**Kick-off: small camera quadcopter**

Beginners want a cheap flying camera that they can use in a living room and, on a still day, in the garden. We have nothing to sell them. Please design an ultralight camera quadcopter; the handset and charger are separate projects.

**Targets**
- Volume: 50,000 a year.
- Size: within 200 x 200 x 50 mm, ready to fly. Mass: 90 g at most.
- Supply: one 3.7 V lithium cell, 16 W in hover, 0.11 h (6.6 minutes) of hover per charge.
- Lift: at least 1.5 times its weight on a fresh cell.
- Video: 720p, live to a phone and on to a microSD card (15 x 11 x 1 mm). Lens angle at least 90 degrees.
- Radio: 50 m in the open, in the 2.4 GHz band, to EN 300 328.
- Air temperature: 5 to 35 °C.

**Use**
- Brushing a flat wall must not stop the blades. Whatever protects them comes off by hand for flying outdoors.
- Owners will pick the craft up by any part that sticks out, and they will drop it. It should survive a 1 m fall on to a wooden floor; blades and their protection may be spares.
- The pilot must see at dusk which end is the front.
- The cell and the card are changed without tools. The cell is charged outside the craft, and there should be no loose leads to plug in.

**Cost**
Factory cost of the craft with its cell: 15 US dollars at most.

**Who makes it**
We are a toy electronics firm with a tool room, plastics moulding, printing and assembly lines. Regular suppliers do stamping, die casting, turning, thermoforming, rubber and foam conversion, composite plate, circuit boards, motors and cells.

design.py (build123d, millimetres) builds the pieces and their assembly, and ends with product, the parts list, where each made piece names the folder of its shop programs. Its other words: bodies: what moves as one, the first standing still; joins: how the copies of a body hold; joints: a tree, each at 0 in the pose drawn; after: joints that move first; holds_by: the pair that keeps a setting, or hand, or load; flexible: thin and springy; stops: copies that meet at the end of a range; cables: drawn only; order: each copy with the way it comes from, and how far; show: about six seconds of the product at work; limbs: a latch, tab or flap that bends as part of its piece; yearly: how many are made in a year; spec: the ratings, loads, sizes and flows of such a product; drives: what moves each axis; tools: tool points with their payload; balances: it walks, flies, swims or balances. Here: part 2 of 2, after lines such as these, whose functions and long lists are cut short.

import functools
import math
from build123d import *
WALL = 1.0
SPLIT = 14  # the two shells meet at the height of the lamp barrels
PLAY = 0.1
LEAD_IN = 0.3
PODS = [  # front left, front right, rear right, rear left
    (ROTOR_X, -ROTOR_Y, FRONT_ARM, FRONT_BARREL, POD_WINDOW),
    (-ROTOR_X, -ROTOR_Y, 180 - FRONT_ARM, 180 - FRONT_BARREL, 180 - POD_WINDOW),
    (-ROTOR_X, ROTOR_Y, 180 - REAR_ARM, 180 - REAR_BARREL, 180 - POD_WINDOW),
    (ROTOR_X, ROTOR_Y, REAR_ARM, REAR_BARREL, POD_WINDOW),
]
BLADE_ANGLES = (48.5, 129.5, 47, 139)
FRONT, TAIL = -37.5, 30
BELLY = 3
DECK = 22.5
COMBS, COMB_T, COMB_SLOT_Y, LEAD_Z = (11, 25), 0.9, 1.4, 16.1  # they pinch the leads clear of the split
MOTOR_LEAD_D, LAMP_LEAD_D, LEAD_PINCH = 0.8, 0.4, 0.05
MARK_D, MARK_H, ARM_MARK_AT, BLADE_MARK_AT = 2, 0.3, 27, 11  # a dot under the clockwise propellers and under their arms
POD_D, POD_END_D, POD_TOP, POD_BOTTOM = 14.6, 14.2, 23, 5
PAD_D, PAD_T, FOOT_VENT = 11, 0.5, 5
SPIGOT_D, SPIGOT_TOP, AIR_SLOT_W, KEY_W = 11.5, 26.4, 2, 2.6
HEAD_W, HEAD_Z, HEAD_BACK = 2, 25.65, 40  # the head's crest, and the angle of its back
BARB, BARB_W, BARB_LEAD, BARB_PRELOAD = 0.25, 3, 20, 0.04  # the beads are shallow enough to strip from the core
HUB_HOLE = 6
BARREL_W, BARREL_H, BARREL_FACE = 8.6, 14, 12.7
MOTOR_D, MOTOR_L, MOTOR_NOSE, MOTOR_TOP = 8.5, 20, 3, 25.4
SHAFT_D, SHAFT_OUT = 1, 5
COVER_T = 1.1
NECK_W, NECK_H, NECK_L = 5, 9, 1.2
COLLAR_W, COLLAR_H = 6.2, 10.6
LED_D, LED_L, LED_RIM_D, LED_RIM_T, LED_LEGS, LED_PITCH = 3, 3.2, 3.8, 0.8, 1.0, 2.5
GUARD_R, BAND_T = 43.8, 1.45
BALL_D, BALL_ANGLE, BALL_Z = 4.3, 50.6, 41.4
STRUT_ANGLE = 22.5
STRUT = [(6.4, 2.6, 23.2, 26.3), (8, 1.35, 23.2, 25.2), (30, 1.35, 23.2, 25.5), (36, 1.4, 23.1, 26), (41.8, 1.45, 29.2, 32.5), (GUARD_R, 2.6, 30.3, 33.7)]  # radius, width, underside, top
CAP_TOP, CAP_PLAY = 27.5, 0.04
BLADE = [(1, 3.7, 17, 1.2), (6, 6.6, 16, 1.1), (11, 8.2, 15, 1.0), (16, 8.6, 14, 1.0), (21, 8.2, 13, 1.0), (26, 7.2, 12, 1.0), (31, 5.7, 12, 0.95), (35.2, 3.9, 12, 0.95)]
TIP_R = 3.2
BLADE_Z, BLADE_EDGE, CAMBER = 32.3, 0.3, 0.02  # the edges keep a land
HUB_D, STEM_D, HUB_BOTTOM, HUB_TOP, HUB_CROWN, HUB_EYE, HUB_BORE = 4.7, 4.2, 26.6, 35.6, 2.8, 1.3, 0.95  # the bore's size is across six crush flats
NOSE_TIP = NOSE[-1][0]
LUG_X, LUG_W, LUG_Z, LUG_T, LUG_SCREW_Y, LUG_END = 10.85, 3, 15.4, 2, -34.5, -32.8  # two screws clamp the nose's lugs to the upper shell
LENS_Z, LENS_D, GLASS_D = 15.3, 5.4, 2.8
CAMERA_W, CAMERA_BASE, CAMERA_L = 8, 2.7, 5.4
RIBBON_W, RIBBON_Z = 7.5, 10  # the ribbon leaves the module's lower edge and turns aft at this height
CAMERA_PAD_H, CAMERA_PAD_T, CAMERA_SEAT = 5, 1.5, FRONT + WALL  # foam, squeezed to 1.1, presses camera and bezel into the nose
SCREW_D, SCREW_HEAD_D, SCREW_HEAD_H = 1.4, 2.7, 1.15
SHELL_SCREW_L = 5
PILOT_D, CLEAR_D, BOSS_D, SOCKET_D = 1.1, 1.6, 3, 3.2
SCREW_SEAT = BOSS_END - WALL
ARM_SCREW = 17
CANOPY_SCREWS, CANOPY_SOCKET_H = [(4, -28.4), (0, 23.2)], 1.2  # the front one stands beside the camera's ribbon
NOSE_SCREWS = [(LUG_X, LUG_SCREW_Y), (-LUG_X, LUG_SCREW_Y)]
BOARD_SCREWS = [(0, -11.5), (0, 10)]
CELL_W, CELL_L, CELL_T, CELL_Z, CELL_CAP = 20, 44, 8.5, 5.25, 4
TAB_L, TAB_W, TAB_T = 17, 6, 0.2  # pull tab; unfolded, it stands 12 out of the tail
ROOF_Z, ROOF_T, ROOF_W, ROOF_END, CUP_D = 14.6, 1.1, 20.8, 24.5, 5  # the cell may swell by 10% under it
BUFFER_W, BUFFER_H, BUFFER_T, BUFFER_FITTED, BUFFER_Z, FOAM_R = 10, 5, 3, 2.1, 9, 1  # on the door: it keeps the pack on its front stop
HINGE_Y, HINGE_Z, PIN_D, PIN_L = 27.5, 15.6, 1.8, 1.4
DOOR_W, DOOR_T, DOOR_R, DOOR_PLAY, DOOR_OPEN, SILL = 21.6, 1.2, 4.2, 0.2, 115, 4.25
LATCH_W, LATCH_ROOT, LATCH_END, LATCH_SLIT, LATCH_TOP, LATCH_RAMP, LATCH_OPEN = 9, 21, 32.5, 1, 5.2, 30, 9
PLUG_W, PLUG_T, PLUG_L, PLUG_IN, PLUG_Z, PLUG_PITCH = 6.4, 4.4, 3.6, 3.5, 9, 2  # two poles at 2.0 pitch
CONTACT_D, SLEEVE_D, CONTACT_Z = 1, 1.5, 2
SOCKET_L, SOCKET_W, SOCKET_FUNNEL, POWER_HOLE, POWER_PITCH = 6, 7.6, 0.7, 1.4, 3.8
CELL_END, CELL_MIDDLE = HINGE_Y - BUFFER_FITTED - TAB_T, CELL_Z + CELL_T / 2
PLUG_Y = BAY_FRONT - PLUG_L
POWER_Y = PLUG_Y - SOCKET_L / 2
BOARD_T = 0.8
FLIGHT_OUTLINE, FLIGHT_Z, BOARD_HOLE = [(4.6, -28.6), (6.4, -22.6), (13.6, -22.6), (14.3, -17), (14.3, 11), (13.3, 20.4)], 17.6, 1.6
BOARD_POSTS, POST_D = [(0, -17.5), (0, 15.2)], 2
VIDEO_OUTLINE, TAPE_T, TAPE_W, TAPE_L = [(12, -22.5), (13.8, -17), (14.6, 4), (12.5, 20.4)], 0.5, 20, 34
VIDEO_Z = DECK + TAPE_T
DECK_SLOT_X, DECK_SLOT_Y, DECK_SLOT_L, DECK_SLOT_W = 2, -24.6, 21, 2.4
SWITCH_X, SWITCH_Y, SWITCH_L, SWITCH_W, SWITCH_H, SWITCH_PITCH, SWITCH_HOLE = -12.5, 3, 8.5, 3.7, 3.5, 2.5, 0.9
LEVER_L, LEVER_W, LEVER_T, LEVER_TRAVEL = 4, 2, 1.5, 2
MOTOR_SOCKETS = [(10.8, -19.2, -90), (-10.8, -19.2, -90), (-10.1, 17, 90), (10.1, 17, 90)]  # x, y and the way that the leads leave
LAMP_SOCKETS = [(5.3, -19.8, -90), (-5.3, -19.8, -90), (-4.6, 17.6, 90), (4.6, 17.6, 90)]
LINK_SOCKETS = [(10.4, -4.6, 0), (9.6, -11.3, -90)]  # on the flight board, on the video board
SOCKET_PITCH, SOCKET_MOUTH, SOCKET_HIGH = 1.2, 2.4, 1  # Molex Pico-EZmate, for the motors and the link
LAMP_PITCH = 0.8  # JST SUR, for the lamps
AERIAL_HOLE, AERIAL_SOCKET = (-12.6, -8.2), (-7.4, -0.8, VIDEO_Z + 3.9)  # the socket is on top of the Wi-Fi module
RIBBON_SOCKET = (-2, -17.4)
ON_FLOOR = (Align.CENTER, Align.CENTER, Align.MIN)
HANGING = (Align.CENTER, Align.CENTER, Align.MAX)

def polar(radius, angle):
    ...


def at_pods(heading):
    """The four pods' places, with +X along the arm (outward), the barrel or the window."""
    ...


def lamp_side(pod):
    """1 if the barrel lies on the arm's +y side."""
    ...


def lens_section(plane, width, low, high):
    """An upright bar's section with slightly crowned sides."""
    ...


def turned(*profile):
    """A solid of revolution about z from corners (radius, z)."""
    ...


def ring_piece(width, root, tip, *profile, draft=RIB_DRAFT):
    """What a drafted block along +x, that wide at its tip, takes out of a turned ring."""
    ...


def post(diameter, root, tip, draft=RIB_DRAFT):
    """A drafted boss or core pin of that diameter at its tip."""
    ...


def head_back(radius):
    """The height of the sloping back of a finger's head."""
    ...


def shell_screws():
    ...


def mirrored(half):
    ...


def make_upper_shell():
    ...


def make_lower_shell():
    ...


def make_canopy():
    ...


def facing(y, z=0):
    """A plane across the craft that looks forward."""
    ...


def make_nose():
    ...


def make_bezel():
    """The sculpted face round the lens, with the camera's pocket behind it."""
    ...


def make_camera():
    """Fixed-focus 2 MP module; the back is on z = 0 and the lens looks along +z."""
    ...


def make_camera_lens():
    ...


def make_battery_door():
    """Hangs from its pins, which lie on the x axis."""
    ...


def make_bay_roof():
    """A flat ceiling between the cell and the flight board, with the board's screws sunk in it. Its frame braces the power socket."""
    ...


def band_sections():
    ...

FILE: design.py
def make_guard():
    """Pod cap, two struts and the band with its balls; +x points outward."""
    bore = SPIGOT_D / 2 + CAP_PLAY
    with BuildPart() as strut:
        loft([lens_section(Plane.YZ.offset(radius), width, low, high) for radius, width, low, high in STRUT], ruled=True)
    crest, lift = bore - BARB, BARB_PRELOAD / math.tan(math.radians(HEAD_BACK))
    low = head_back(crest) + lift - 0.2
    barb = ring_piece(BARB_W, CAP_TOP, POD_TOP, (bore + BARB, low - 2 * BARB / math.tan(math.radians(BARB_LEAD))), (crest, low), (crest, head_back(crest) + lift), (bore + BARB, head_back(bore + BARB) + lift))
    with BuildPart() as guard:
        add(turned((bore + LEAD_IN, POD_TOP), (POD_END_D / 2 - 0.15, POD_TOP), (POD_END_D / 2, POD_TOP + 0.15), (POD_END_D / 2 - 0.05, CAP_TOP - 0.3), (POD_END_D / 2 - 0.35, CAP_TOP), (HUB_HOLE / 2, CAP_TOP), (HUB_HOLE / 2, CAP_TOP - WALL), (bore, CAP_TOP - WALL), (bore, POD_TOP + LEAD_IN)))
        with Locations((-bore + 0.3, 0, POD_TOP + LEAD_IN)):
            Box(WALL, KEY_W, CAP_TOP - POD_TOP - WALL, align=ON_FLOOR)  # key
        with PolarLocations(0, 2, 90):
            add(barb)
        with PolarLocations(0, 2, -STRUT_ANGLE, 4 * STRUT_ANGLE):
            add(strut.part)
        loft(band_sections())
        for way in (1, -1):
            with Locations((*polar(GUARD_R, way * BALL_ANGLE), BALL_Z)):
                Sphere(BALL_D / 2)
    return guard.part


def blade_section(radius, chord, pitch, thick):
    rise, half = chord / 2 * math.tan(math.radians(pitch)), chord / 2
    with BuildSketch(Plane.YZ.offset(radius)) as section:
        with Locations((0, BLADE_Z)):
            with BuildLine():
                ThreePointArc((half, BLADE_Z + rise + BLADE_EDGE / 2), (0, BLADE_Z + CAMBER * chord + thick / 2), (-half, BLADE_Z - rise + BLADE_EDGE / 2))
                Line((-half, BLADE_Z - rise + BLADE_EDGE / 2), (-half, BLADE_Z - rise - BLADE_EDGE / 2))
                ThreePointArc((-half, BLADE_Z - rise - BLADE_EDGE / 2), (0, BLADE_Z + CAMBER * chord - thick / 2 + 0.2), (half, BLADE_Z + rise - BLADE_EDGE / 2))
                Line((half, BLADE_Z + rise - BLADE_EDGE / 2), (half, BLADE_Z + rise + BLADE_EDGE / 2))
        make_face()
    return section.sketch.face()


def make_propeller_a():
    """Turns anticlockwise, seen from above."""
    with BuildPart() as blade:
        loft([blade_section(*row) for row in BLADE])
        with BuildSketch(Plane.XY.offset(HUB_BOTTOM)):  # rounded tip
            with Locations((BLADE[-1][0] - TIP_R, 0)):
                Rectangle(2 * TIP_R, 4 * TIP_R, align=(Align.MIN, Align.CENTER))
                Circle(TIP_R - PLAY, mode=Mode.SUBTRACT)
        extrude(amount=HUB_TOP - HUB_BOTTOM, mode=Mode.SUBTRACT)
    with BuildPart() as propeller:
        with BuildSketch(Plane.YZ):
            with BuildLine():
                Polyline((HUB_EYE / 2, HUB_TOP), (HUB_EYE / 2, HUB_TOP - 2 * HUB_EYE), (0, HUB_TOP - 2 * HUB_EYE), (0, HUB_BOTTOM + HUB_BORE / 2 + LEAD_IN), (HUB_BORE / 2 + LEAD_IN, HUB_BOTTOM), (STEM_D / 2 - 0.05, HUB_BOTTOM), (STEM_D / 2, BLADE_Z - 1.9), (HUB_D / 2 - 0.02, BLADE_Z - 1.2), (HUB_D / 2, BLADE_Z), (HUB_D / 2 - 0.05, HUB_TOP - 1.5))
                TangentArc((HUB_D / 2 - 0.05, HUB_TOP - 1.5), (HUB_CROWN / 2, HUB_TOP), tangent=(-0.03, 1))
                Line((HUB_CROWN / 2, HUB_TOP), (HUB_EYE / 2, HUB_TOP))
            make_face()
        revolve(axis=Axis.Z)
        with PolarLocations(0, 2):
            add(blade.part)
        with BuildSketch(Plane.XY.offset(HUB_BOTTOM)):  # blind, so that the shaft's end stops the hub clear of the motor
            RegularPolygon(HUB_BORE / 2, 6, major_radius=False)
        extrude(amount=MOTOR_TOP + SHAFT_OUT - HUB_BOTTOM, mode=Mode.SUBTRACT)
    return propeller.part


def make_propeller_b():
    """Turns clockwise."""
    with BuildPart() as propeller:
        add(mirror(make_propeller_a(), Plane.XZ, mode=Mode.PRIVATE))
        with PolarLocations(BLADE_MARK_AT, 2):
            add(post(MARK_D, BLADE_Z + 0.2, BLADE_Z - 2 * MARK_H))
    return propeller.part


def make_lamp_cover():
    """The oval face of a barrel lies on z = 0."""
    with BuildPart() as cover:
        with BuildSketch(Plane.XY.offset(-COVER_T)):
            Ellipse(BARREL_H / 2, BARREL_W / 2)
        extrude(amount=COVER_T)
        chamfer(cover.faces().sort_by(Axis.Z)[-1].edges(), 0.4)
        with BuildSketch(Plane.XY.offset(-COVER_T)):
            Ellipse(NECK_H / 2, NECK_W / 2)
        extrude(amount=-NECK_L)
        with BuildSketch(Plane.XY.offset(-COVER_T - NECK_L)):
            Ellipse(COLLAR_H / 2, COLLAR_W / 2)
        extrude(amount=-WALL)
        mouth, bore = -COVER_T - NECK_L - WALL, (LED_D + PLAY) / 2
        add(turned((0, mouth), (bore + LEAD_IN, mouth), (bore, mouth + LEAD_IN), (bore, -WALL), (0, -WALL)), mode=Mode.SUBTRACT)
    return cover.part


def make_led():
    """3 mm lamp with cropped legs; its rim's top is on z = 0."""
    with BuildPart() as led:
        Cylinder(LED_RIM_D / 2, LED_RIM_T, align=HANGING)
        Cylinder(LED_D / 2, LED_L, align=ON_FLOOR)
        fillet(led.edges().group_by(Axis.Z)[-1], LED_D / 3)
        with Locations((0, 0, -LED_RIM_T)):
            with GridLocations(LED_PITCH, 0, 2, 1):
                Box(0.5, 0.5, LED_LEGS, align=HANGING)
    return led.part


def make_motor_can():
    """The front face is on z = 0."""
    with BuildPart() as can:
        Cylinder(MOTOR_D / 2, MOTOR_L, align=HANGING)
        fillet(can.edges().group_by(Axis.Z)[-1], 0.4)
        Cylinder(MOTOR_NOSE / 2, 0.5, align=ON_FLOOR)
        with Locations((0, 0, -MOTOR_L)):
            Cylinder(MOTOR_D / 2 - 0.5, 0.4, align=ON_FLOOR, mode=Mode.SUBTRACT)
        with Locations((0, 0, 0.5)):
            Hole(SHAFT_D / 2 + 0.03, MOTOR_L - 1.5)
    return can.part


def make_motor_shaft():
    with BuildPart() as shaft:
        with Locations((0, 0, SHAFT_OUT)):
            Cylinder(SHAFT_D / 2, SHAFT_OUT + MOTOR_L - 3, align=HANGING)
        chamfer(shaft.edges().group_by(Axis.Z)[-1], 0.1)
    return shaft.part


def make_screw(length):
    with BuildPart() as screw:
        add(turned((0, -length), (0.15, -length), (SCREW_D / 2, 0.8 * SCREW_D - length), (SCREW_D / 2, 0), (SCREW_HEAD_D / 2, 0), (SCREW_HEAD_D / 2, 0.65), (SCREW_HEAD_D / 2 - 0.4, SCREW_HEAD_H), (0, SCREW_HEAD_H)))
        with Locations((0, 0, SCREW_HEAD_H)):
            Box(1.5, 0.35, 0.6, align=HANGING, mode=Mode.SUBTRACT)
            Box(0.35, 1.5, 0.6, align=HANGING, mode=Mode.SUBTRACT)
    return screw.part


def make_foot_pad():
    with BuildPart() as pad:
        Cylinder(PAD_D / 2, PAD_T, align=ON_FLOOR)
        Hole(FOOT_VENT / 2)
    return pad.part


def foam_pad(width, length, thickness):
    with BuildPart() as pad:
        with BuildSketch():
            RectangleRounded(width, length, FOAM_R)
        extrude(amount=thickness)
    return pad.part


def make_battery_buffer():
    return foam_pad(BUFFER_W, BUFFER_H, BUFFER_T)


def make_board_tape():
    return foam_pad(TAPE_W, TAPE_L, TAPE_T)


def make_camera_pad():
    return foam_pad(CAMERA_W, CAMERA_PAD_H, CAMERA_PAD_T)


def make_battery():
    """Pouch cell 852040, with its protection board in a hard end cap at -y."""
    with BuildPart() as cell:
        with Locations((0, CELL_CAP / 2, 0)):
            Box(CELL_W, CELL_L - CELL_CAP, CELL_T, align=ON_FLOOR)
        fillet(cell.edges().filter_by(Axis.Y), CELL_T * 0.3)
        with BuildSketch(facing(CELL_CAP - CELL_L / 2, CELL_T / 2)):
            RectangleRounded(CELL_W, CELL_T, 2)
        extrude(amount=CELL_CAP)
        chamfer(cell.faces().sort_by(Axis.Y)[0].edges(), 0.3)
    return cell.part


def make_battery_tab():
    """The pack's pull tab, folded across its end."""
    with BuildPart() as tab:
        with BuildSketch():
            RectangleRounded(TAB_L, TAB_W, 2)
        extrude(amount=TAB_T)
    return tab.part


def plug_nose(grow=0):
    """The keyed part of the battery's plug, along +x."""
    with BuildSketch(Plane.YZ) as nose:
        with Locations((0, CONTACT_Z)):
            Rectangle(PLUG_W - 1.4 + grow, PLUG_T - 1.8 + grow)
            with Locations((PLUG_PITCH / 2, PLUG_T / 2 - 0.8)):
                Rectangle(1 + grow, 0.8 + grow)
    return nose.sketch


def make_battery_plug():
    with BuildPart() as plug:
        Box(PLUG_L, PLUG_W, PLUG_T, align=(Align.MAX, Align.CENTER, Align.MIN))
        extrude(plug_nose(), PLUG_IN, dir=(1, 0, 0))
        with BuildSketch(Plane.YZ.offset(-PLUG_L)):
            with Locations((0, CONTACT_Z)):
                with GridLocations(PLUG_PITCH, 0, 2, 1):
                    Circle(SLEEVE_D / 2)
        extrude(amount=PLUG_L + PLUG_IN, mode=Mode.SUBTRACT)
    return plug.part


def make_battery_contact():
    """One pole of the pack: a sleeve from its protection board to just short of the plug's mouth."""
    with BuildPart() as sleeve:
        with BuildSketch(Plane.YZ.offset(-PLUG_L)):
            Circle(SLEEVE_D / 2)
            Circle(CONTACT_D / 2, mode=Mode.SUBTRACT)
        extrude(amount=PLUG_L + PLUG_IN - LEAD_IN)
    return sleeve.part


def power_contact(side):
    """One pole of the socket: its pin, and its leg through the flight board."""
    back, bridge = SOCKET_L - CONTACT_D, PLUG_T + CONTACT_D
    with BuildPart() as contact:
        with BuildSketch(Plane.YZ.offset(back)):
            with Locations((side * PLUG_PITCH / 2, CONTACT_Z)):
                Circle(CONTACT_D / 2)
        extrude(amount=SOCKET_FUNNEL - back)
        with Locations((back, side * (PLUG_PITCH + POWER_PITCH) / 4, CONTACT_Z - CONTACT_D)):
            Box(0.8, 2.2, bridge - CONTACT_Z + CONTACT_D, align=ON_FLOOR)
        with Locations(((back + SOCKET_L / 2) / 2 - 0.2, side * (PLUG_PITCH + POWER_PITCH) / 4, bridge)):
            Box(back - SOCKET_L / 2 + 1.2, 2.2, 0.8, align=ON_FLOOR)
        with Locations((SOCKET_L / 2, side * POWER_PITCH / 2, bridge)):
            Cylinder(POWER_HOLE / 2 - 0.15, FLIGHT_Z + BOARD_T + 0.8 - PLUG_Z - bridge, align=ON_FLOOR)
    return contact.part


def make_plus_contact():
    return power_contact(1)


def make_minus_contact():
    return power_contact(-1)


def make_power_socket():
    """Right-angle socket that hangs from the flight board; its funnel takes up the pack's play in the bay."""
    top, width, height = FLIGHT_Z - PLUG_Z, PLUG_W - 1.4, PLUG_T - 1
    with BuildPart() as socket:
        with Locations((0, 0, top)):
            Box(SOCKET_L, SOCKET_W, top + 0.6, align=(Align.MIN, Align.CENTER, Align.MAX))
        add([make_plus_contact(), make_minus_contact()], mode=Mode.SUBTRACT)
        extrude(plug_nose(-0.03), PLUG_IN + 0.5, dir=(1, 0, 0), mode=Mode.SUBTRACT)
        with BuildSketch(Plane.YZ):
            with Locations((0, PLUG_T / 2 + 0.15)):
                Rectangle(width + 2 * SOCKET_FUNNEL, height + 2 * SOCKET_FUNNEL)
        extrude(amount=SOCKET_FUNNEL, taper=44, mode=Mode.SUBTRACT)
    return socket.part


def make_flight_board():
    """Parts are on top; in the craft it hangs upside down, so that its +x is the craft's -x."""
    with BuildPart() as board:
        with BuildSketch():
            with BuildLine():
                Polyline(*mirrored(FLIGHT_OUTLINE), close=True)
            make_face()
            with Locations(*BOARD_SCREWS):
                Circle(BOARD_HOLE / 2, mode=Mode.SUBTRACT)
            with Locations(*BOARD_POSTS):
                Circle(POST_D / 2 + PLAY, mode=Mode.SUBTRACT)
            with Locations((-SWITCH_X, SWITCH_Y)):
                with GridLocations(0, SWITCH_PITCH, 1, 3):
                    Circle(SWITCH_HOLE / 2, mode=Mode.SUBTRACT)
            with Locations((0, POWER_Y)):
                with GridLocations(POWER_PITCH, 0, 2, 1):
                    Circle(POWER_HOLE / 2, mode=Mode.SUBTRACT)
        extrude(amount=BOARD_T, dir=(0, 0, 1))
    return board.part


def make_video_board():
    with BuildPart() as board:
        with BuildSketch():
            with BuildLine():
                Polyline(*mirrored(VIDEO_OUTLINE), close=True)
            make_face()
        extrude(amount=BOARD_T, dir=(0, 0, 1))
    return board.part


def make_switch_body():
    """Right-angle slide switch: it seats on z = 0 and its lever points to -y."""
    with BuildPart() as switch:
        with Locations(Location((0, 0, SWITCH_W / 2), (90, 0, 0))):
            Box(SWITCH_L - 0.4, SWITCH_W - 0.4, SWITCH_H)
            with Locations((0, 0, 0.4)):
                Box(SWITCH_L, SWITCH_W, SWITCH_H - 0.8)
            with Locations((0, 0, SWITCH_H / 2)):
                Box(LEVER_W + LEVER_TRAVEL + 0.2, LEVER_T + 0.2, 2, mode=Mode.SUBTRACT)
        with Locations((0, 0, -1.2)):
            with GridLocations(SWITCH_PITCH, 0, 3, 1):
                Box(0.6, 0.4, 4)
    return switch.part


def make_switch_lever():
    with BuildPart() as lever:
        with Locations(Location((-LEVER_TRAVEL / 2, 0, SWITCH_W / 2), (90, 0, 0))):
            with Locations((0, 0, SWITCH_H / 2 - 0.95)):
                Box(LEVER_W, LEVER_T, LEVER_L + 0.95, align=ON_FLOOR)
    return lever.part


LED_AT = BARREL_FACE - WALL - LED_L

if __name__ == "__main__":
    guard, cover, led, pad = make_guard(), make_lamp_cover(), make_led(), make_foot_pad()
    can, shaft, screw = make_motor_can(), make_motor_shaft(), make_screw(SHELL_SCREW_L)
    propeller_a, propeller_b = make_propeller_a(), make_propeller_b()
    motors = [place * Location((0, 0, MOTOR_TOP)) for place in at_pods("arm")]
    rotors = [Location((pod[0], pod[1], 0), (0, 0, angle)) for pod, angle in zip(PODS, BLADE_ANGLES)]
    lamps = [place * Location((0, 0, SPLIT), (0, 90, 0)) for place in at_pods("barrel")]
    flight = Location((0, 0, FLIGHT_Z + BOARD_T), (0, 180, 0))
    switch = flight * Location((-SWITCH_X, SWITCH_Y, BOARD_T), (0, 0, 90))
    camera = Location((0, FRONT - PLAY, LENS_Z), (90, 0, 0))
    plug = Location((0, PLUG_Y, PLUG_Z), (0, 0, -90))
    assembly = Compound(children=[
        Location() * make_upper_shell(),  # Upper shell-1
        Location() * make_lower_shell(),  # Lower shell-1
        Location() * make_canopy(),  # Canopy-1
        Location() * make_nose(),  # Nose-1
        Location() * make_bezel(),  # Bezel-1
        camera * make_camera(),  # Camera-1
        camera * make_camera_lens(),  # Camera lens-1
        Location((0, FRONT - PLAY, LENS_Z + (CAMERA_W - CAMERA_PAD_H) / 2), (-90, 0, 0)) * make_camera_pad(),  # Camera pad-1
        Location((0, HINGE_Y, HINGE_Z)) * make_battery_door(),  # Battery door-1
        *[place * guard for place in at_pods("arm")],  # Guard
        *[place * pad for place in at_pods("arm")],  # Foot pad
        *[place * Location((0, 0, BARREL_FACE)) * cover for place in lamps],  # Lamp cover
        *[place * Location((0, 0, LED_AT)) * led for place in lamps[:2]],  # Front LED
        *[place * Location((0, 0, LED_AT)) * led for place in lamps[2:]],  # Rear LED
        *[place * can for place in motors[0::2]],  # Motor A can
        *[place * shaft for place in motors[0::2]],  # Motor A shaft
        *[place * propeller_a for place in rotors[0::2]],  # Propeller A
        *[place * can for place in motors[1::2]],  # Motor B can
        *[place * shaft for place in motors[1::2]],  # Motor B shaft
        *[place * propeller_b for place in rotors[1::2]],  # Propeller B
        flight * make_flight_board(),  # Flight board-1
        switch * make_switch_body(),  # Switch body-1
        switch * make_switch_lever(),  # Switch lever-1
        Location((0, 0, VIDEO_Z)) * make_video_board(),  # Video board-1
        Location((0, 0, DECK)) * make_board_tape(),  # Board tape-1
        Location((0, CELL_END - CELL_L / 2, CELL_Z)) * make_battery(),  # Battery-1
        Location((0, CELL_END, CELL_MIDDLE), (-90, 0, 0)) * make_battery_tab(),  # Battery tab-1
        plug * make_battery_plug(),  # Battery plug-1
        *[plug * Location((0, way * PLUG_PITCH / 2, CONTACT_Z)) * make_battery_contact() for way in (1, -1)],  # Battery contact
        plug * make_power_socket(),  # Power socket-1
        plug * make_plus_contact(),  # Plus contact-1
        plug * make_minus_contact(),  # Minus contact-1
        Location() * make_bay_roof(),  # Bay roof-1
        Location((0, HINGE_Y, BUFFER_Z), (90, 0, 0)) * make_battery_buffer(),  # Battery buffer-1
        *[Location((x, y, SCREW_SEAT), (180, 0, 0)) * screw for x, y in shell_screws()],  # Shell screw
        *[Location((x, y, DECK - WALL), (180, 0, 0)) * screw for x, y in CANOPY_SCREWS],  # Shell screw
        *[Location((x, y, FLIGHT_Z - ROOF_T), (180, 0, 0)) * screw for x, y in BOARD_SCREWS],  # Shell screw
        *[Location((x, y, LUG_Z), (180, 0, 0)) * screw for x, y in NOSE_SCREWS],  # Shell screw
    ])


def stations(place, points):
    """Points of a lead on the frame, each with its direction, given in the coordinates of that place."""
    origin = place.position
    return [["frame", list((place * Location(at)).position), list(((place * Location(way)).position - origin).normalized())] for at, way in points]


def socket_place(socket, z):
    """A board's socket; +x is the way that the leads leave it."""
    return Location((socket[0], socket[1], z), (0, 0, socket[2]))


def arm_way(side, diameter, pole):
    """Through the first comb, past the screw boss, through the second comb and on to the arm's root."""
    beside, inward = pole * (diameter / 2 - LEAD_PINCH / 2), (-1, 0, 0)
    past = BOSS_D / 2 + PLAY + diameter
    return [((-at, side * y + beside, LEAD_Z), inward) for at, y in ((COMBS[0], COMB_SLOT_Y), (ARM_SCREW, past), (COMBS[1], COMB_SLOT_Y))] + [((-33, side * 1.8 + beside, FLIGHT_Z - SOCKET_HIGH), inward)]


def socket_way(socket, pole, pitch=SOCKET_PITCH):
    across = pole * pitch / 2
    return stations(socket_place(socket, FLIGHT_Z - SOCKET_HIGH), [((SOCKET_MOUTH, across, 0), (-1, 0, 0)), ((0, across, 0.7), (-1, 0, 0.3))])


def motor_lead(k, pole, colour):
    """Loops under the can and rises beside it; the first comb holds the loop against the can while the shells are closed."""
    side, beside = -lamp_side(PODS[k]), pole * 0.45
    way = [((0.15, beside, MOTOR_TOP - MOTOR_L + 0.4), (0, 0, -1)), ((0.15, beside, 4.7), (0, 0, -1)), ((-2.3, beside, 2.25), (-1, 0, 0)), ((-4.75, beside, 4.7), (0, 0, 1)), ((-4.75, beside, LEAD_Z - 3), (0, 0, 1)), ((-7.8, beside + side * 0.7, LEAD_Z), (-1, side * 0.3, 0))]
    return {"d": MOTOR_LEAD_D, "finish": colour + " plastic", "through": stations(at_pods("arm")[k], way + arm_way(side, MOTOR_LEAD_D, pole)) + socket_way(MOTOR_SOCKETS[k], pole)}


def lamp_lead(k, pole, colour):
    """Runs round the motor, above the crush ribs, along the arm and round the motor's plug."""
    side, (x, y, leads) = lamp_side(PODS[k]), LAMP_SOCKETS[k]
    start = [((LED_AT - LED_RIM_T - LED_LEGS, 0, SPLIT + pole * LED_PITCH / 2), (-1, 0, 0)), ((*polar(5, side * 22), SPLIT + 0.3 + pole), (*polar(1, side * 112), 0))]
    way = [((*polar(5.1, side * 120), LEAD_Z - 0.6 + pole * 0.4), (*polar(1, side * 210), 0)), ((-8, side * 1.9 + pole * 0.25, LEAD_Z), (-1, -side * 0.2, 0))]
    outward = math.copysign(1, x)
    round_plug = [((x + outward * 4, y + math.copysign(6, leads) - pole * outward * 0.3, FLIGHT_Z - SOCKET_HIGH), (-outward, 0, 0))]
    return {"d": LAMP_LEAD_D, "finish": colour + " plastic", "through": stations(at_pods("barrel")[k], start) + stations(at_pods("arm")[k], way + arm_way(side, LAMP_LEAD_D, pole)) + stations(Location(), round_plug) + socket_way(LAMP_SOCKETS[k], pole, LAMP_PITCH)}


def lead(diameter, colour, points):
    return {"d": diameter, "finish": colour + " plastic", "through": stations(Location(), points)}


def link_lead(k, colour):
    """Round the flight board's edge, forward above it, up through the slot in the deck and back to the video board."""
    (low_x, low_y, _), (high_x, high_y, _) = LINK_SOCKETS
    beside, top, edge = (k - 1.5) * SOCKET_PITCH, VIDEO_Z + BOARD_T, FLIGHT_OUTLINE[3][0]
    y, x, low, high = low_y - beside, high_x + 1.2 + beside * 0.55, FLIGHT_Z - SOCKET_HIGH, FLIGHT_Z + 2.8
    return lead(0.6, colour, [((low_x, y, FLIGHT_Z - 0.35), (1, 0, -0.3)), ((edge - 0.9, y, low), (1, 0, 0)), ((edge + 1, y, (low + high) / 2), UP), ((edge - 0.9, y, high), (-1, 0, 0)), ((x, y - 4.5, high), AHEAD), ((x, DECK_SLOT_Y + 2.2, high - 0.3), AHEAD), ((x - 0.3, DECK_SLOT_Y, DECK - 0.2), UP), ((x - 0.6, DECK_SLOT_Y + 2.6, top + 1.2), BEHIND), ((high_x + beside, high_y, top + 0.35), (0, 1, -0.2))])


def ribbon():
    """Down from the camera's edge, aft under the pad's seat, up ahead of the flight board and through the deck."""
    x, top, back = RIBBON_SOCKET[0], VIDEO_Z + BOARD_T, FRONT - PLAY - 0.15
    return lead(0.3, "orange", [((0, back, LENS_Z - CAMERA_W / 2), DOWN), ((0, back + 1.3, RIBBON_Z), BEHIND), ((0, back + 4.3, RIBBON_Z + 3), UP), ((x / 2, back + 4.3, DECK - 5), UP), ((x, back + 7.3, DECK - 2), BEHIND), ((x, DECK_SLOT_Y - 1.5, DECK - 2), BEHIND), ((x, DECK_SLOT_Y, DECK - 0.5), UP), ((x, DECK_SLOT_Y + 2, top + 1), BEHIND), ((*RIBBON_SOCKET, top + 0.2), (0, 1, -0.2))])


def numbered(name, count, first=1):
    return [f"{name}-{k}" for k in range(first, first + count)]


BLACK = "#2f3338 plastic"
MOTOR = "coreless motor 8.5 x 20, shaft 1, 3.7 V, 46000 rpm, "
CAMERA = "camera module OV2640, 2 MP, 108 degrees, 8 x 8, 24-way ribbon"
BATTERY = "lithium polymer pouch cell 852040, 3.7 V, 550 mAh, 25C, with protection, thermistor, pull tab and a two-pole plug fixed in its end cap"
POWER_SOCKET = "two-pole battery socket, 2.0 pitch, polarised, 9 A and 15 A in bursts, right angle, for a board"
SWITCH = "slide switch SPDT, 8.5 x 3.7, 2 mm travel, lever 4, right angle"
ROTORS = [("front left", "A", 1), ("front right", "B", 1), ("rear right", "A", 2), ("rear left", "B", 2)]
LAMPS = numbered("Front LED", 2) + numbered("Rear LED", 2)
TURNS = {"A": 1, "B": -1}
UP, DOWN, AHEAD, BEHIND = [0, 0, 1], [0, 0, -1], [0, -1, 0], [0, 1, 0]


def spin(degrees, left=1, right=1):
    return {f"{name} rotor": TURNS[kind] * degrees * (left if "left" in name else right) for name, kind, _ in ROTORS}


product = {
    "name": "Camera quadcopter",
    "yearly": 50000,
    "pieces": {
        "Upper shell": {"folder": "upper_shell", "material": "ABS, heat-resistant", "finish": BLACK},
        "Lower shell": {"folder": "lower_shell", "material": "ABS, heat-resistant", "finish": BLACK},
        "Canopy": {"folder": "canopy", "material": "ABS", "finish": BLACK},
        "Nose": {"folder": "nose", "material": "ABS", "finish": BLACK},
        "Bezel": {"folder": "bezel", "material": "ABS", "finish": BLACK},
        "Battery door": {"folder": "battery_door", "material": "ABS", "finish": BLACK},
        "Bay roof": {"folder": "bay_roof", "material": "ABS", "finish": BLACK},
        "Guard": {"folder": "guard", "material": "PA6", "finish": BLACK},
        "Propeller A": {"folder": "propeller_a", "material": "PA6", "finish": BLACK},
        "Propeller B": {"folder": "propeller_b", "material": "PA6", "finish": BLACK},
        "Lamp cover": {"folder": "lamp_cover", "material": "PC", "finish": "#383c42 plastic"},  # smoked, so that the lamp shines through
        "Foot pad": {"folder": "foot_pad", "material": "rubber", "finish": "black rubber"},
        "Battery buffer": {"folder": "battery_buffer", "material": "foam", "finish": "black foam"},
        "Camera pad": {"folder": "camera_pad", "material": "foam", "finish": "black foam"},
        "Board tape": {"folder": "board_tape", "material": "foam", "finish": "white foam"},
        "Flight board": {"folder": "flight_board", "material": "FR4", "finish": "green plastic"},
        "Video board": {"folder": "video_board", "material": "FR4", "finish": "green plastic"},
        "Motor A can": {"bought": MOTOR + "anticlockwise", "material": "steel, nickel plated", "finish": "nickel", "grams": 5.47},
        "Motor A shaft": {"bought": MOTOR + "anticlockwise", "material": "stainless steel", "finish": "steel", "grams": 0.18},
        "Motor B can": {"bought": MOTOR + "clockwise", "material": "steel, nickel plated", "finish": "nickel", "grams": 5.47},
        "Motor B shaft": {"bought": MOTOR + "clockwise", "material": "stainless steel", "finish": "steel", "grams": 0.18},
        "Camera": {"bought": CAMERA, "material": "plastic", "finish": "dark grey plastic", "grams": 0.8},
        "Camera lens": {"bought": CAMERA, "material": "glass", "finish": "#1c2430 plastic", "grams": 0.02},
        "Front LED": {"bought": "LED 3 mm low dome, white, 3 V 10 mA, with leads and plug", "material": "epoxy", "finish": "clear", "grams": 0.15},
        "Rear LED": {"bought": "LED 3 mm low dome, red, 2 V 10 mA, with leads and plug", "material": "epoxy", "finish": "red plastic", "grams": 0.15},
        "Battery": {"bought": BATTERY, "material": "cell in aluminium foil", "finish": "aluminium", "grams": 14},
        "Battery plug": {"bought": BATTERY, "material": "PA6", "finish": "white plastic", "grams": 0.2},
        "Battery tab": {"bought": BATTERY, "material": "PET", "finish": "white plastic", "grams": 0.03, "flexible": True},
        "Battery contact": {"bought": BATTERY, "material": "brass", "finish": "brass", "grams": 0.05},
        "Power socket": {"bought": POWER_SOCKET, "material": "PA6", "finish": "white plastic", "grams": 0.4},
        "Plus contact": {"bought": POWER_SOCKET, "material": "brass", "finish": "brass", "grams": 0.15},
        "Minus contact": {"bought": POWER_SOCKET, "material": "brass", "finish": "brass", "grams": 0.15},
        "Switch body": {"bought": SWITCH, "material": "zinc steel", "finish": "zinc steel", "grams": 0.24},
        "Switch lever": {"bought": SWITCH, "material": "pom", "finish": "black plastic", "grams": 0.04},
        "Shell screw": {"bought": "TAPPING 1.4x5"},
    },
    "bodies": {
        "frame": ["Upper shell-1"],
        **{name: [f"Motor {kind} shaft-{k}", f"Propeller {kind}-{k}"] for name, kind, k in ROTORS},
        "door": ["Battery door-1", "Battery buffer-1"],
        "lever": ["Switch lever-1"],
    },
    "joins": [
        *[[f"Motor {kind} can-{k}", shell, "press"] for _, kind, k in ROTORS for shell in ("Upper shell-1", "Lower shell-1")],
        *[[f"Propeller {kind}-{k}", f"Motor {kind} shaft-{k}", "press"] for _, kind, k in ROTORS],
        *[[guard, "Upper shell-1", "snap"] for guard in numbered("Guard", 4)],
        *[[pad, "Lower shell-1", "glue"] for pad in numbered("Foot pad", 4)],
        *[[lamp, cover, "glue"] for lamp, cover in zip(LAMPS, numbered("Lamp cover", 4))],
        ["Camera-1", "Bezel-1", "glue"],
        ["Camera pad-1", "Camera-1", "glue"],
        ["Switch body-1", "Flight board-1", "solder"],
        *[[contact, "Flight board-1", "solder"] for contact in ("Plus contact-1", "Minus contact-1")],
        ["Board tape-1", "Upper shell-1", "glue"],
        ["Video board-1", "Board tape-1", "glue"],
        ["Battery buffer-1", "Battery door-1", "glue"],
        ["Power socket-1", "Battery plug-1", "press"],  # it is the sprung contacts that grip, and a hand parts them
    ],
    "joints": [
        *[{"name": f"{name} rotor", "type": "hinge", "on": "frame", "moves": name, "at": [pod[0], pod[1], MOTOR_TOP], "axis": UP} for (name, _, _), pod in zip(ROTORS, PODS)],
        {"name": "door", "type": "hinge", "on": "frame", "moves": "door", "at": [0, HINGE_Y, HINGE_Z], "axis": [1, 0, 0], "range": [0, DOOR_OPEN], "after": {"latch": LATCH_OPEN}, "holds_by": ["Battery door-1", "latch"]},
        {"name": "power", "type": "slide", "on": "frame", "moves": "lever", "at": [SWITCH_X, SWITCH_Y, FLIGHT_Z - SWITCH_W / 2], "axis": BEHIND, "range": [0, LEVER_TRAVEL], "holds_by": ["Switch lever-1", "Switch body-1"]},
    ],
    "limbs": [{"name": "latch", "of": "Lower shell-1", "box": [[-(LATCH_W + LATCH_SLIT) / 2, LATCH_ROOT, BELLY - 0.5], [(LATCH_W + LATCH_SLIT) / 2, LATCH_END + 0.5, LATCH_TOP + 0.5]], "at": [0, LATCH_ROOT, BELLY + WALL / 2], "axis": [-1, 0, 0], "range": [0, LATCH_OPEN]}],

    "stops": [{"joint": "door", "at": DOOR_OPEN, "between": ["Battery door-1", "Upper shell-1"]}, {"joint": "door", "at": 0, "between": ["Battery door-1", "Lower shell-1"]}],
    # Direct drive. With its propeller a motor reaches 20,000 rpm and lifts 35 g on a full cell; hover takes 14,700 rpm and 1.2 mN m (estimates).
    "drives": [{"joint": f"{name} rotor", "by": [f"Motor {kind} can-{k}", f"Motor {kind} shaft-{k}"], "rated": 0.0014, "peak": 0.0021, "speed": 20000 * 6, "brake": False} for name, kind, k in ROTORS],
    "tools": [{"on": "Camera-1", "at": [0, NOSE_TIP, LENS_Z], "payload_kg": 0}],
    "balances": True,
    # Rails
    #   VBAT 3.7 V, 4.8 A in hover and 12.8 A at most: battery (14 A, cut off by its own protection), plug, socket J10, planes of the
    #     flight board. It feeds the motors.
    #   VSW 3.7 V, 0.45 A and 0.8 A peak: VBAT through the slide switch (on toward the tail) and the 1.1 A resettable fuse F1.
    #     It feeds the 3 V regulator, the lamps and the video board. The controller reads it (R1, R2) and trims the motors' duty so that it
    #     never sags under 3.15 V; when that leaves no thrust to spare, it blinks the lamps and lands.
    #   3.0 V, 30 mA: controller, gyro and accelerometer, radio, which all work down to 2.4 V.
    #   On the video board 3.3 V, 350 mA and 500 mA peak, from a 2 A step-down converter that stays on when the cell is low, and so gives
    #     3.1 V at the least (the module needs 3.0 V); from it 2.8 V 40 mA and 1.2 V 50 mA.
    # Loads
    #   Motors, 0.55 ohm, 1.7 A in hover and 2.9 A at full speed: MOSFETs Q1 to Q4 (5 A, 20 A pulsed) with 2 A flyback diodes, sockets J1 to J4 (3 A),
    #     a pair of leads in each arm, red or white on plus. Blocked, one would take 6.4 A: the controller reads its shunt (R41 to R44, through U11 to U14)
    #     each millisecond, trims the duty to hold it to 3 A, and stops all four if it stays there for 0.3 s at under 70% duty, as only a blocked rotor does.
    #   Lamps, 10 mA each: MOSFET Q5, a resistor each, sockets J5 to J8 (which no motor's plug fits), a thin pair in each arm, red on the anode.
    #   Video board: socket J9, four leads (VSW, ground, two serial lines). Camera: its ribbon to the video board.
    #   Stop: with the switch off, or in reset, the gates' pull-downs hold all four motors off. There are no brakes or encoders.
    "cables": [
        *[motor_lead(k, pole, colour) for k, (_, kind, _) in enumerate(ROTORS) for pole, colour in zip((1, -1), ("white", "black") if kind == "A" else ("red", "blue"))],
        *[lamp_lead(k, pole, colour) for k in range(len(PODS)) for pole, colour in ((1, "red"), (-1, "black"))],
        *[link_lead(k, colour) for k, colour in enumerate(("red", "black", "yellow", "white"))],
        ribbon(),  # it is flat, 6 wide and 12.5 at its end
        # The two aerials are no leads, and their far ends are free
        lead(0.6, "grey", [((*AERIAL_HOLE, FLIGHT_Z + BOARD_T), UP), ((AERIAL_HOLE[0] + 0.6, AERIAL_HOLE[1] - 2.4, DECK - WALL - 0.7), AHEAD), ((-11.2, -22, DECK - WALL - 0.7), AHEAD), ((-5.8, -30, DECK - WALL - 1.5), AHEAD), ((-5.8, -34.5, DECK - WALL - 1.5), AHEAD)]),
        lead(0.8, "grey", [(AERIAL_SOCKET, (0, -1, 0.2)), ((-2, -17, 29), AHEAD), ((-2, -30, 27.8), (0, -1, -0.2))]),
    ],
    "order": [
        {"put": ["Upper shell-1"]},
        {"group": "nose", "steps": [{"put": ["Nose-1"]}, {"put": ["Bezel-1"], "from": BEHIND, "travel": 14}, {"put": ["Camera-1", "Camera lens-1"], "from": BEHIND, "travel": 14}, {"put": ["Camera pad-1"], "from": BEHIND, "travel": 8}]},
        {"put": ["@nose"], "from": AHEAD, "travel": 10},
        {"put": numbered("Shell screw", 2, 11), "from": DOWN, "travel": 15},
        {"put": ["Board tape-1"], "from": UP, "travel": 15},
        {"put": ["Video board-1"], "from": UP, "travel": 15},
        {"put": ["Canopy-1"], "from": UP, "travel": 20},  # after the ribbon and the link are plugged into the video board
        # From here on the frame lies on its back in a nest, and all that goes in lies in its place by its weight.
        {"put": numbered("Shell screw", 2, 7), "from": DOWN, "travel": 15},
        {"group": "flight board", "steps": [{"put": ["Flight board-1"]}, {"put": ["Switch body-1", "Switch lever-1"], "from": DOWN, "travel": 8}, {"put": ["Power socket-1", "Plus contact-1", "Minus contact-1"], "from": DOWN, "travel": 8}]},
        {"put": ["@flight board"], "from": DOWN, "travel": 15},
        *[{"put": [f"Motor {kind} can-{k}", f"Motor {kind} shaft-{k}"], "from": DOWN, "travel": 22} for _, kind, k in ROTORS],
        *[step for k, (lamp, pod) in enumerate(zip(LAMPS, PODS), 1) for step in (
            {"group": f"lamp {k}", "steps": [{"put": [f"Lamp cover-{k}"]}, {"put": [lamp], "from": [*polar(-1, pod[3]), 0], "travel": 6}]},
            {"put": [f"@lamp {k}"], "from": DOWN, "travel": 12})],
        {"put": ["Bay roof-1"], "from": DOWN, "travel": 15},  # after all leads are pressed into their combs and plugged in
        {"put": numbered("Shell screw", 2, 9), "from": DOWN, "travel": 12},
        # With the pack in, motors and lamps are tried before the shells are closed. A spare pack slides in the same way, through the open door.
        {"put": ["Battery-1", "Battery plug-1", "Battery tab-1", *numbered("Battery contact", 2)], "from": BEHIND, "travel": 60},
        {"group": "door", "steps": [{"put": ["Battery door-1"]}, {"put": ["Battery buffer-1"], "from": AHEAD, "travel": 6}]},
        {"put": ["@door"], "from": DOWN, "travel": 8},
        {"put": ["Lower shell-1"], "from": DOWN, "travel": 20},
        {"put": numbered("Shell screw", 6), "from": DOWN, "travel": 18},
        {"put": numbered("Foot pad", 4), "from": DOWN, "travel": 5},
        {"put": numbered("Guard", 4), "from": UP, "travel": 15},
        {"put": numbered("Propeller A", 2) + numbered("Propeller B", 2), "from": UP, "travel": 20},
    ],
    "show": [
        {"move": {"power": LEVER_TRAVEL}, "light": True, "seconds": 0.5},
        {"move": spin(720), "seconds": 1.5},
        {"move": spin(3600), "seconds": 2, "steady": True},
        {"move": spin(6480, left=1.1, right=0.9), "seconds": 2, "steady": True},
    ],
    "spec": {"grams": 70, "size": [179, 181, 43.5], "volts": 3.7, "watts": 16, "run_hours": 0.11},
}
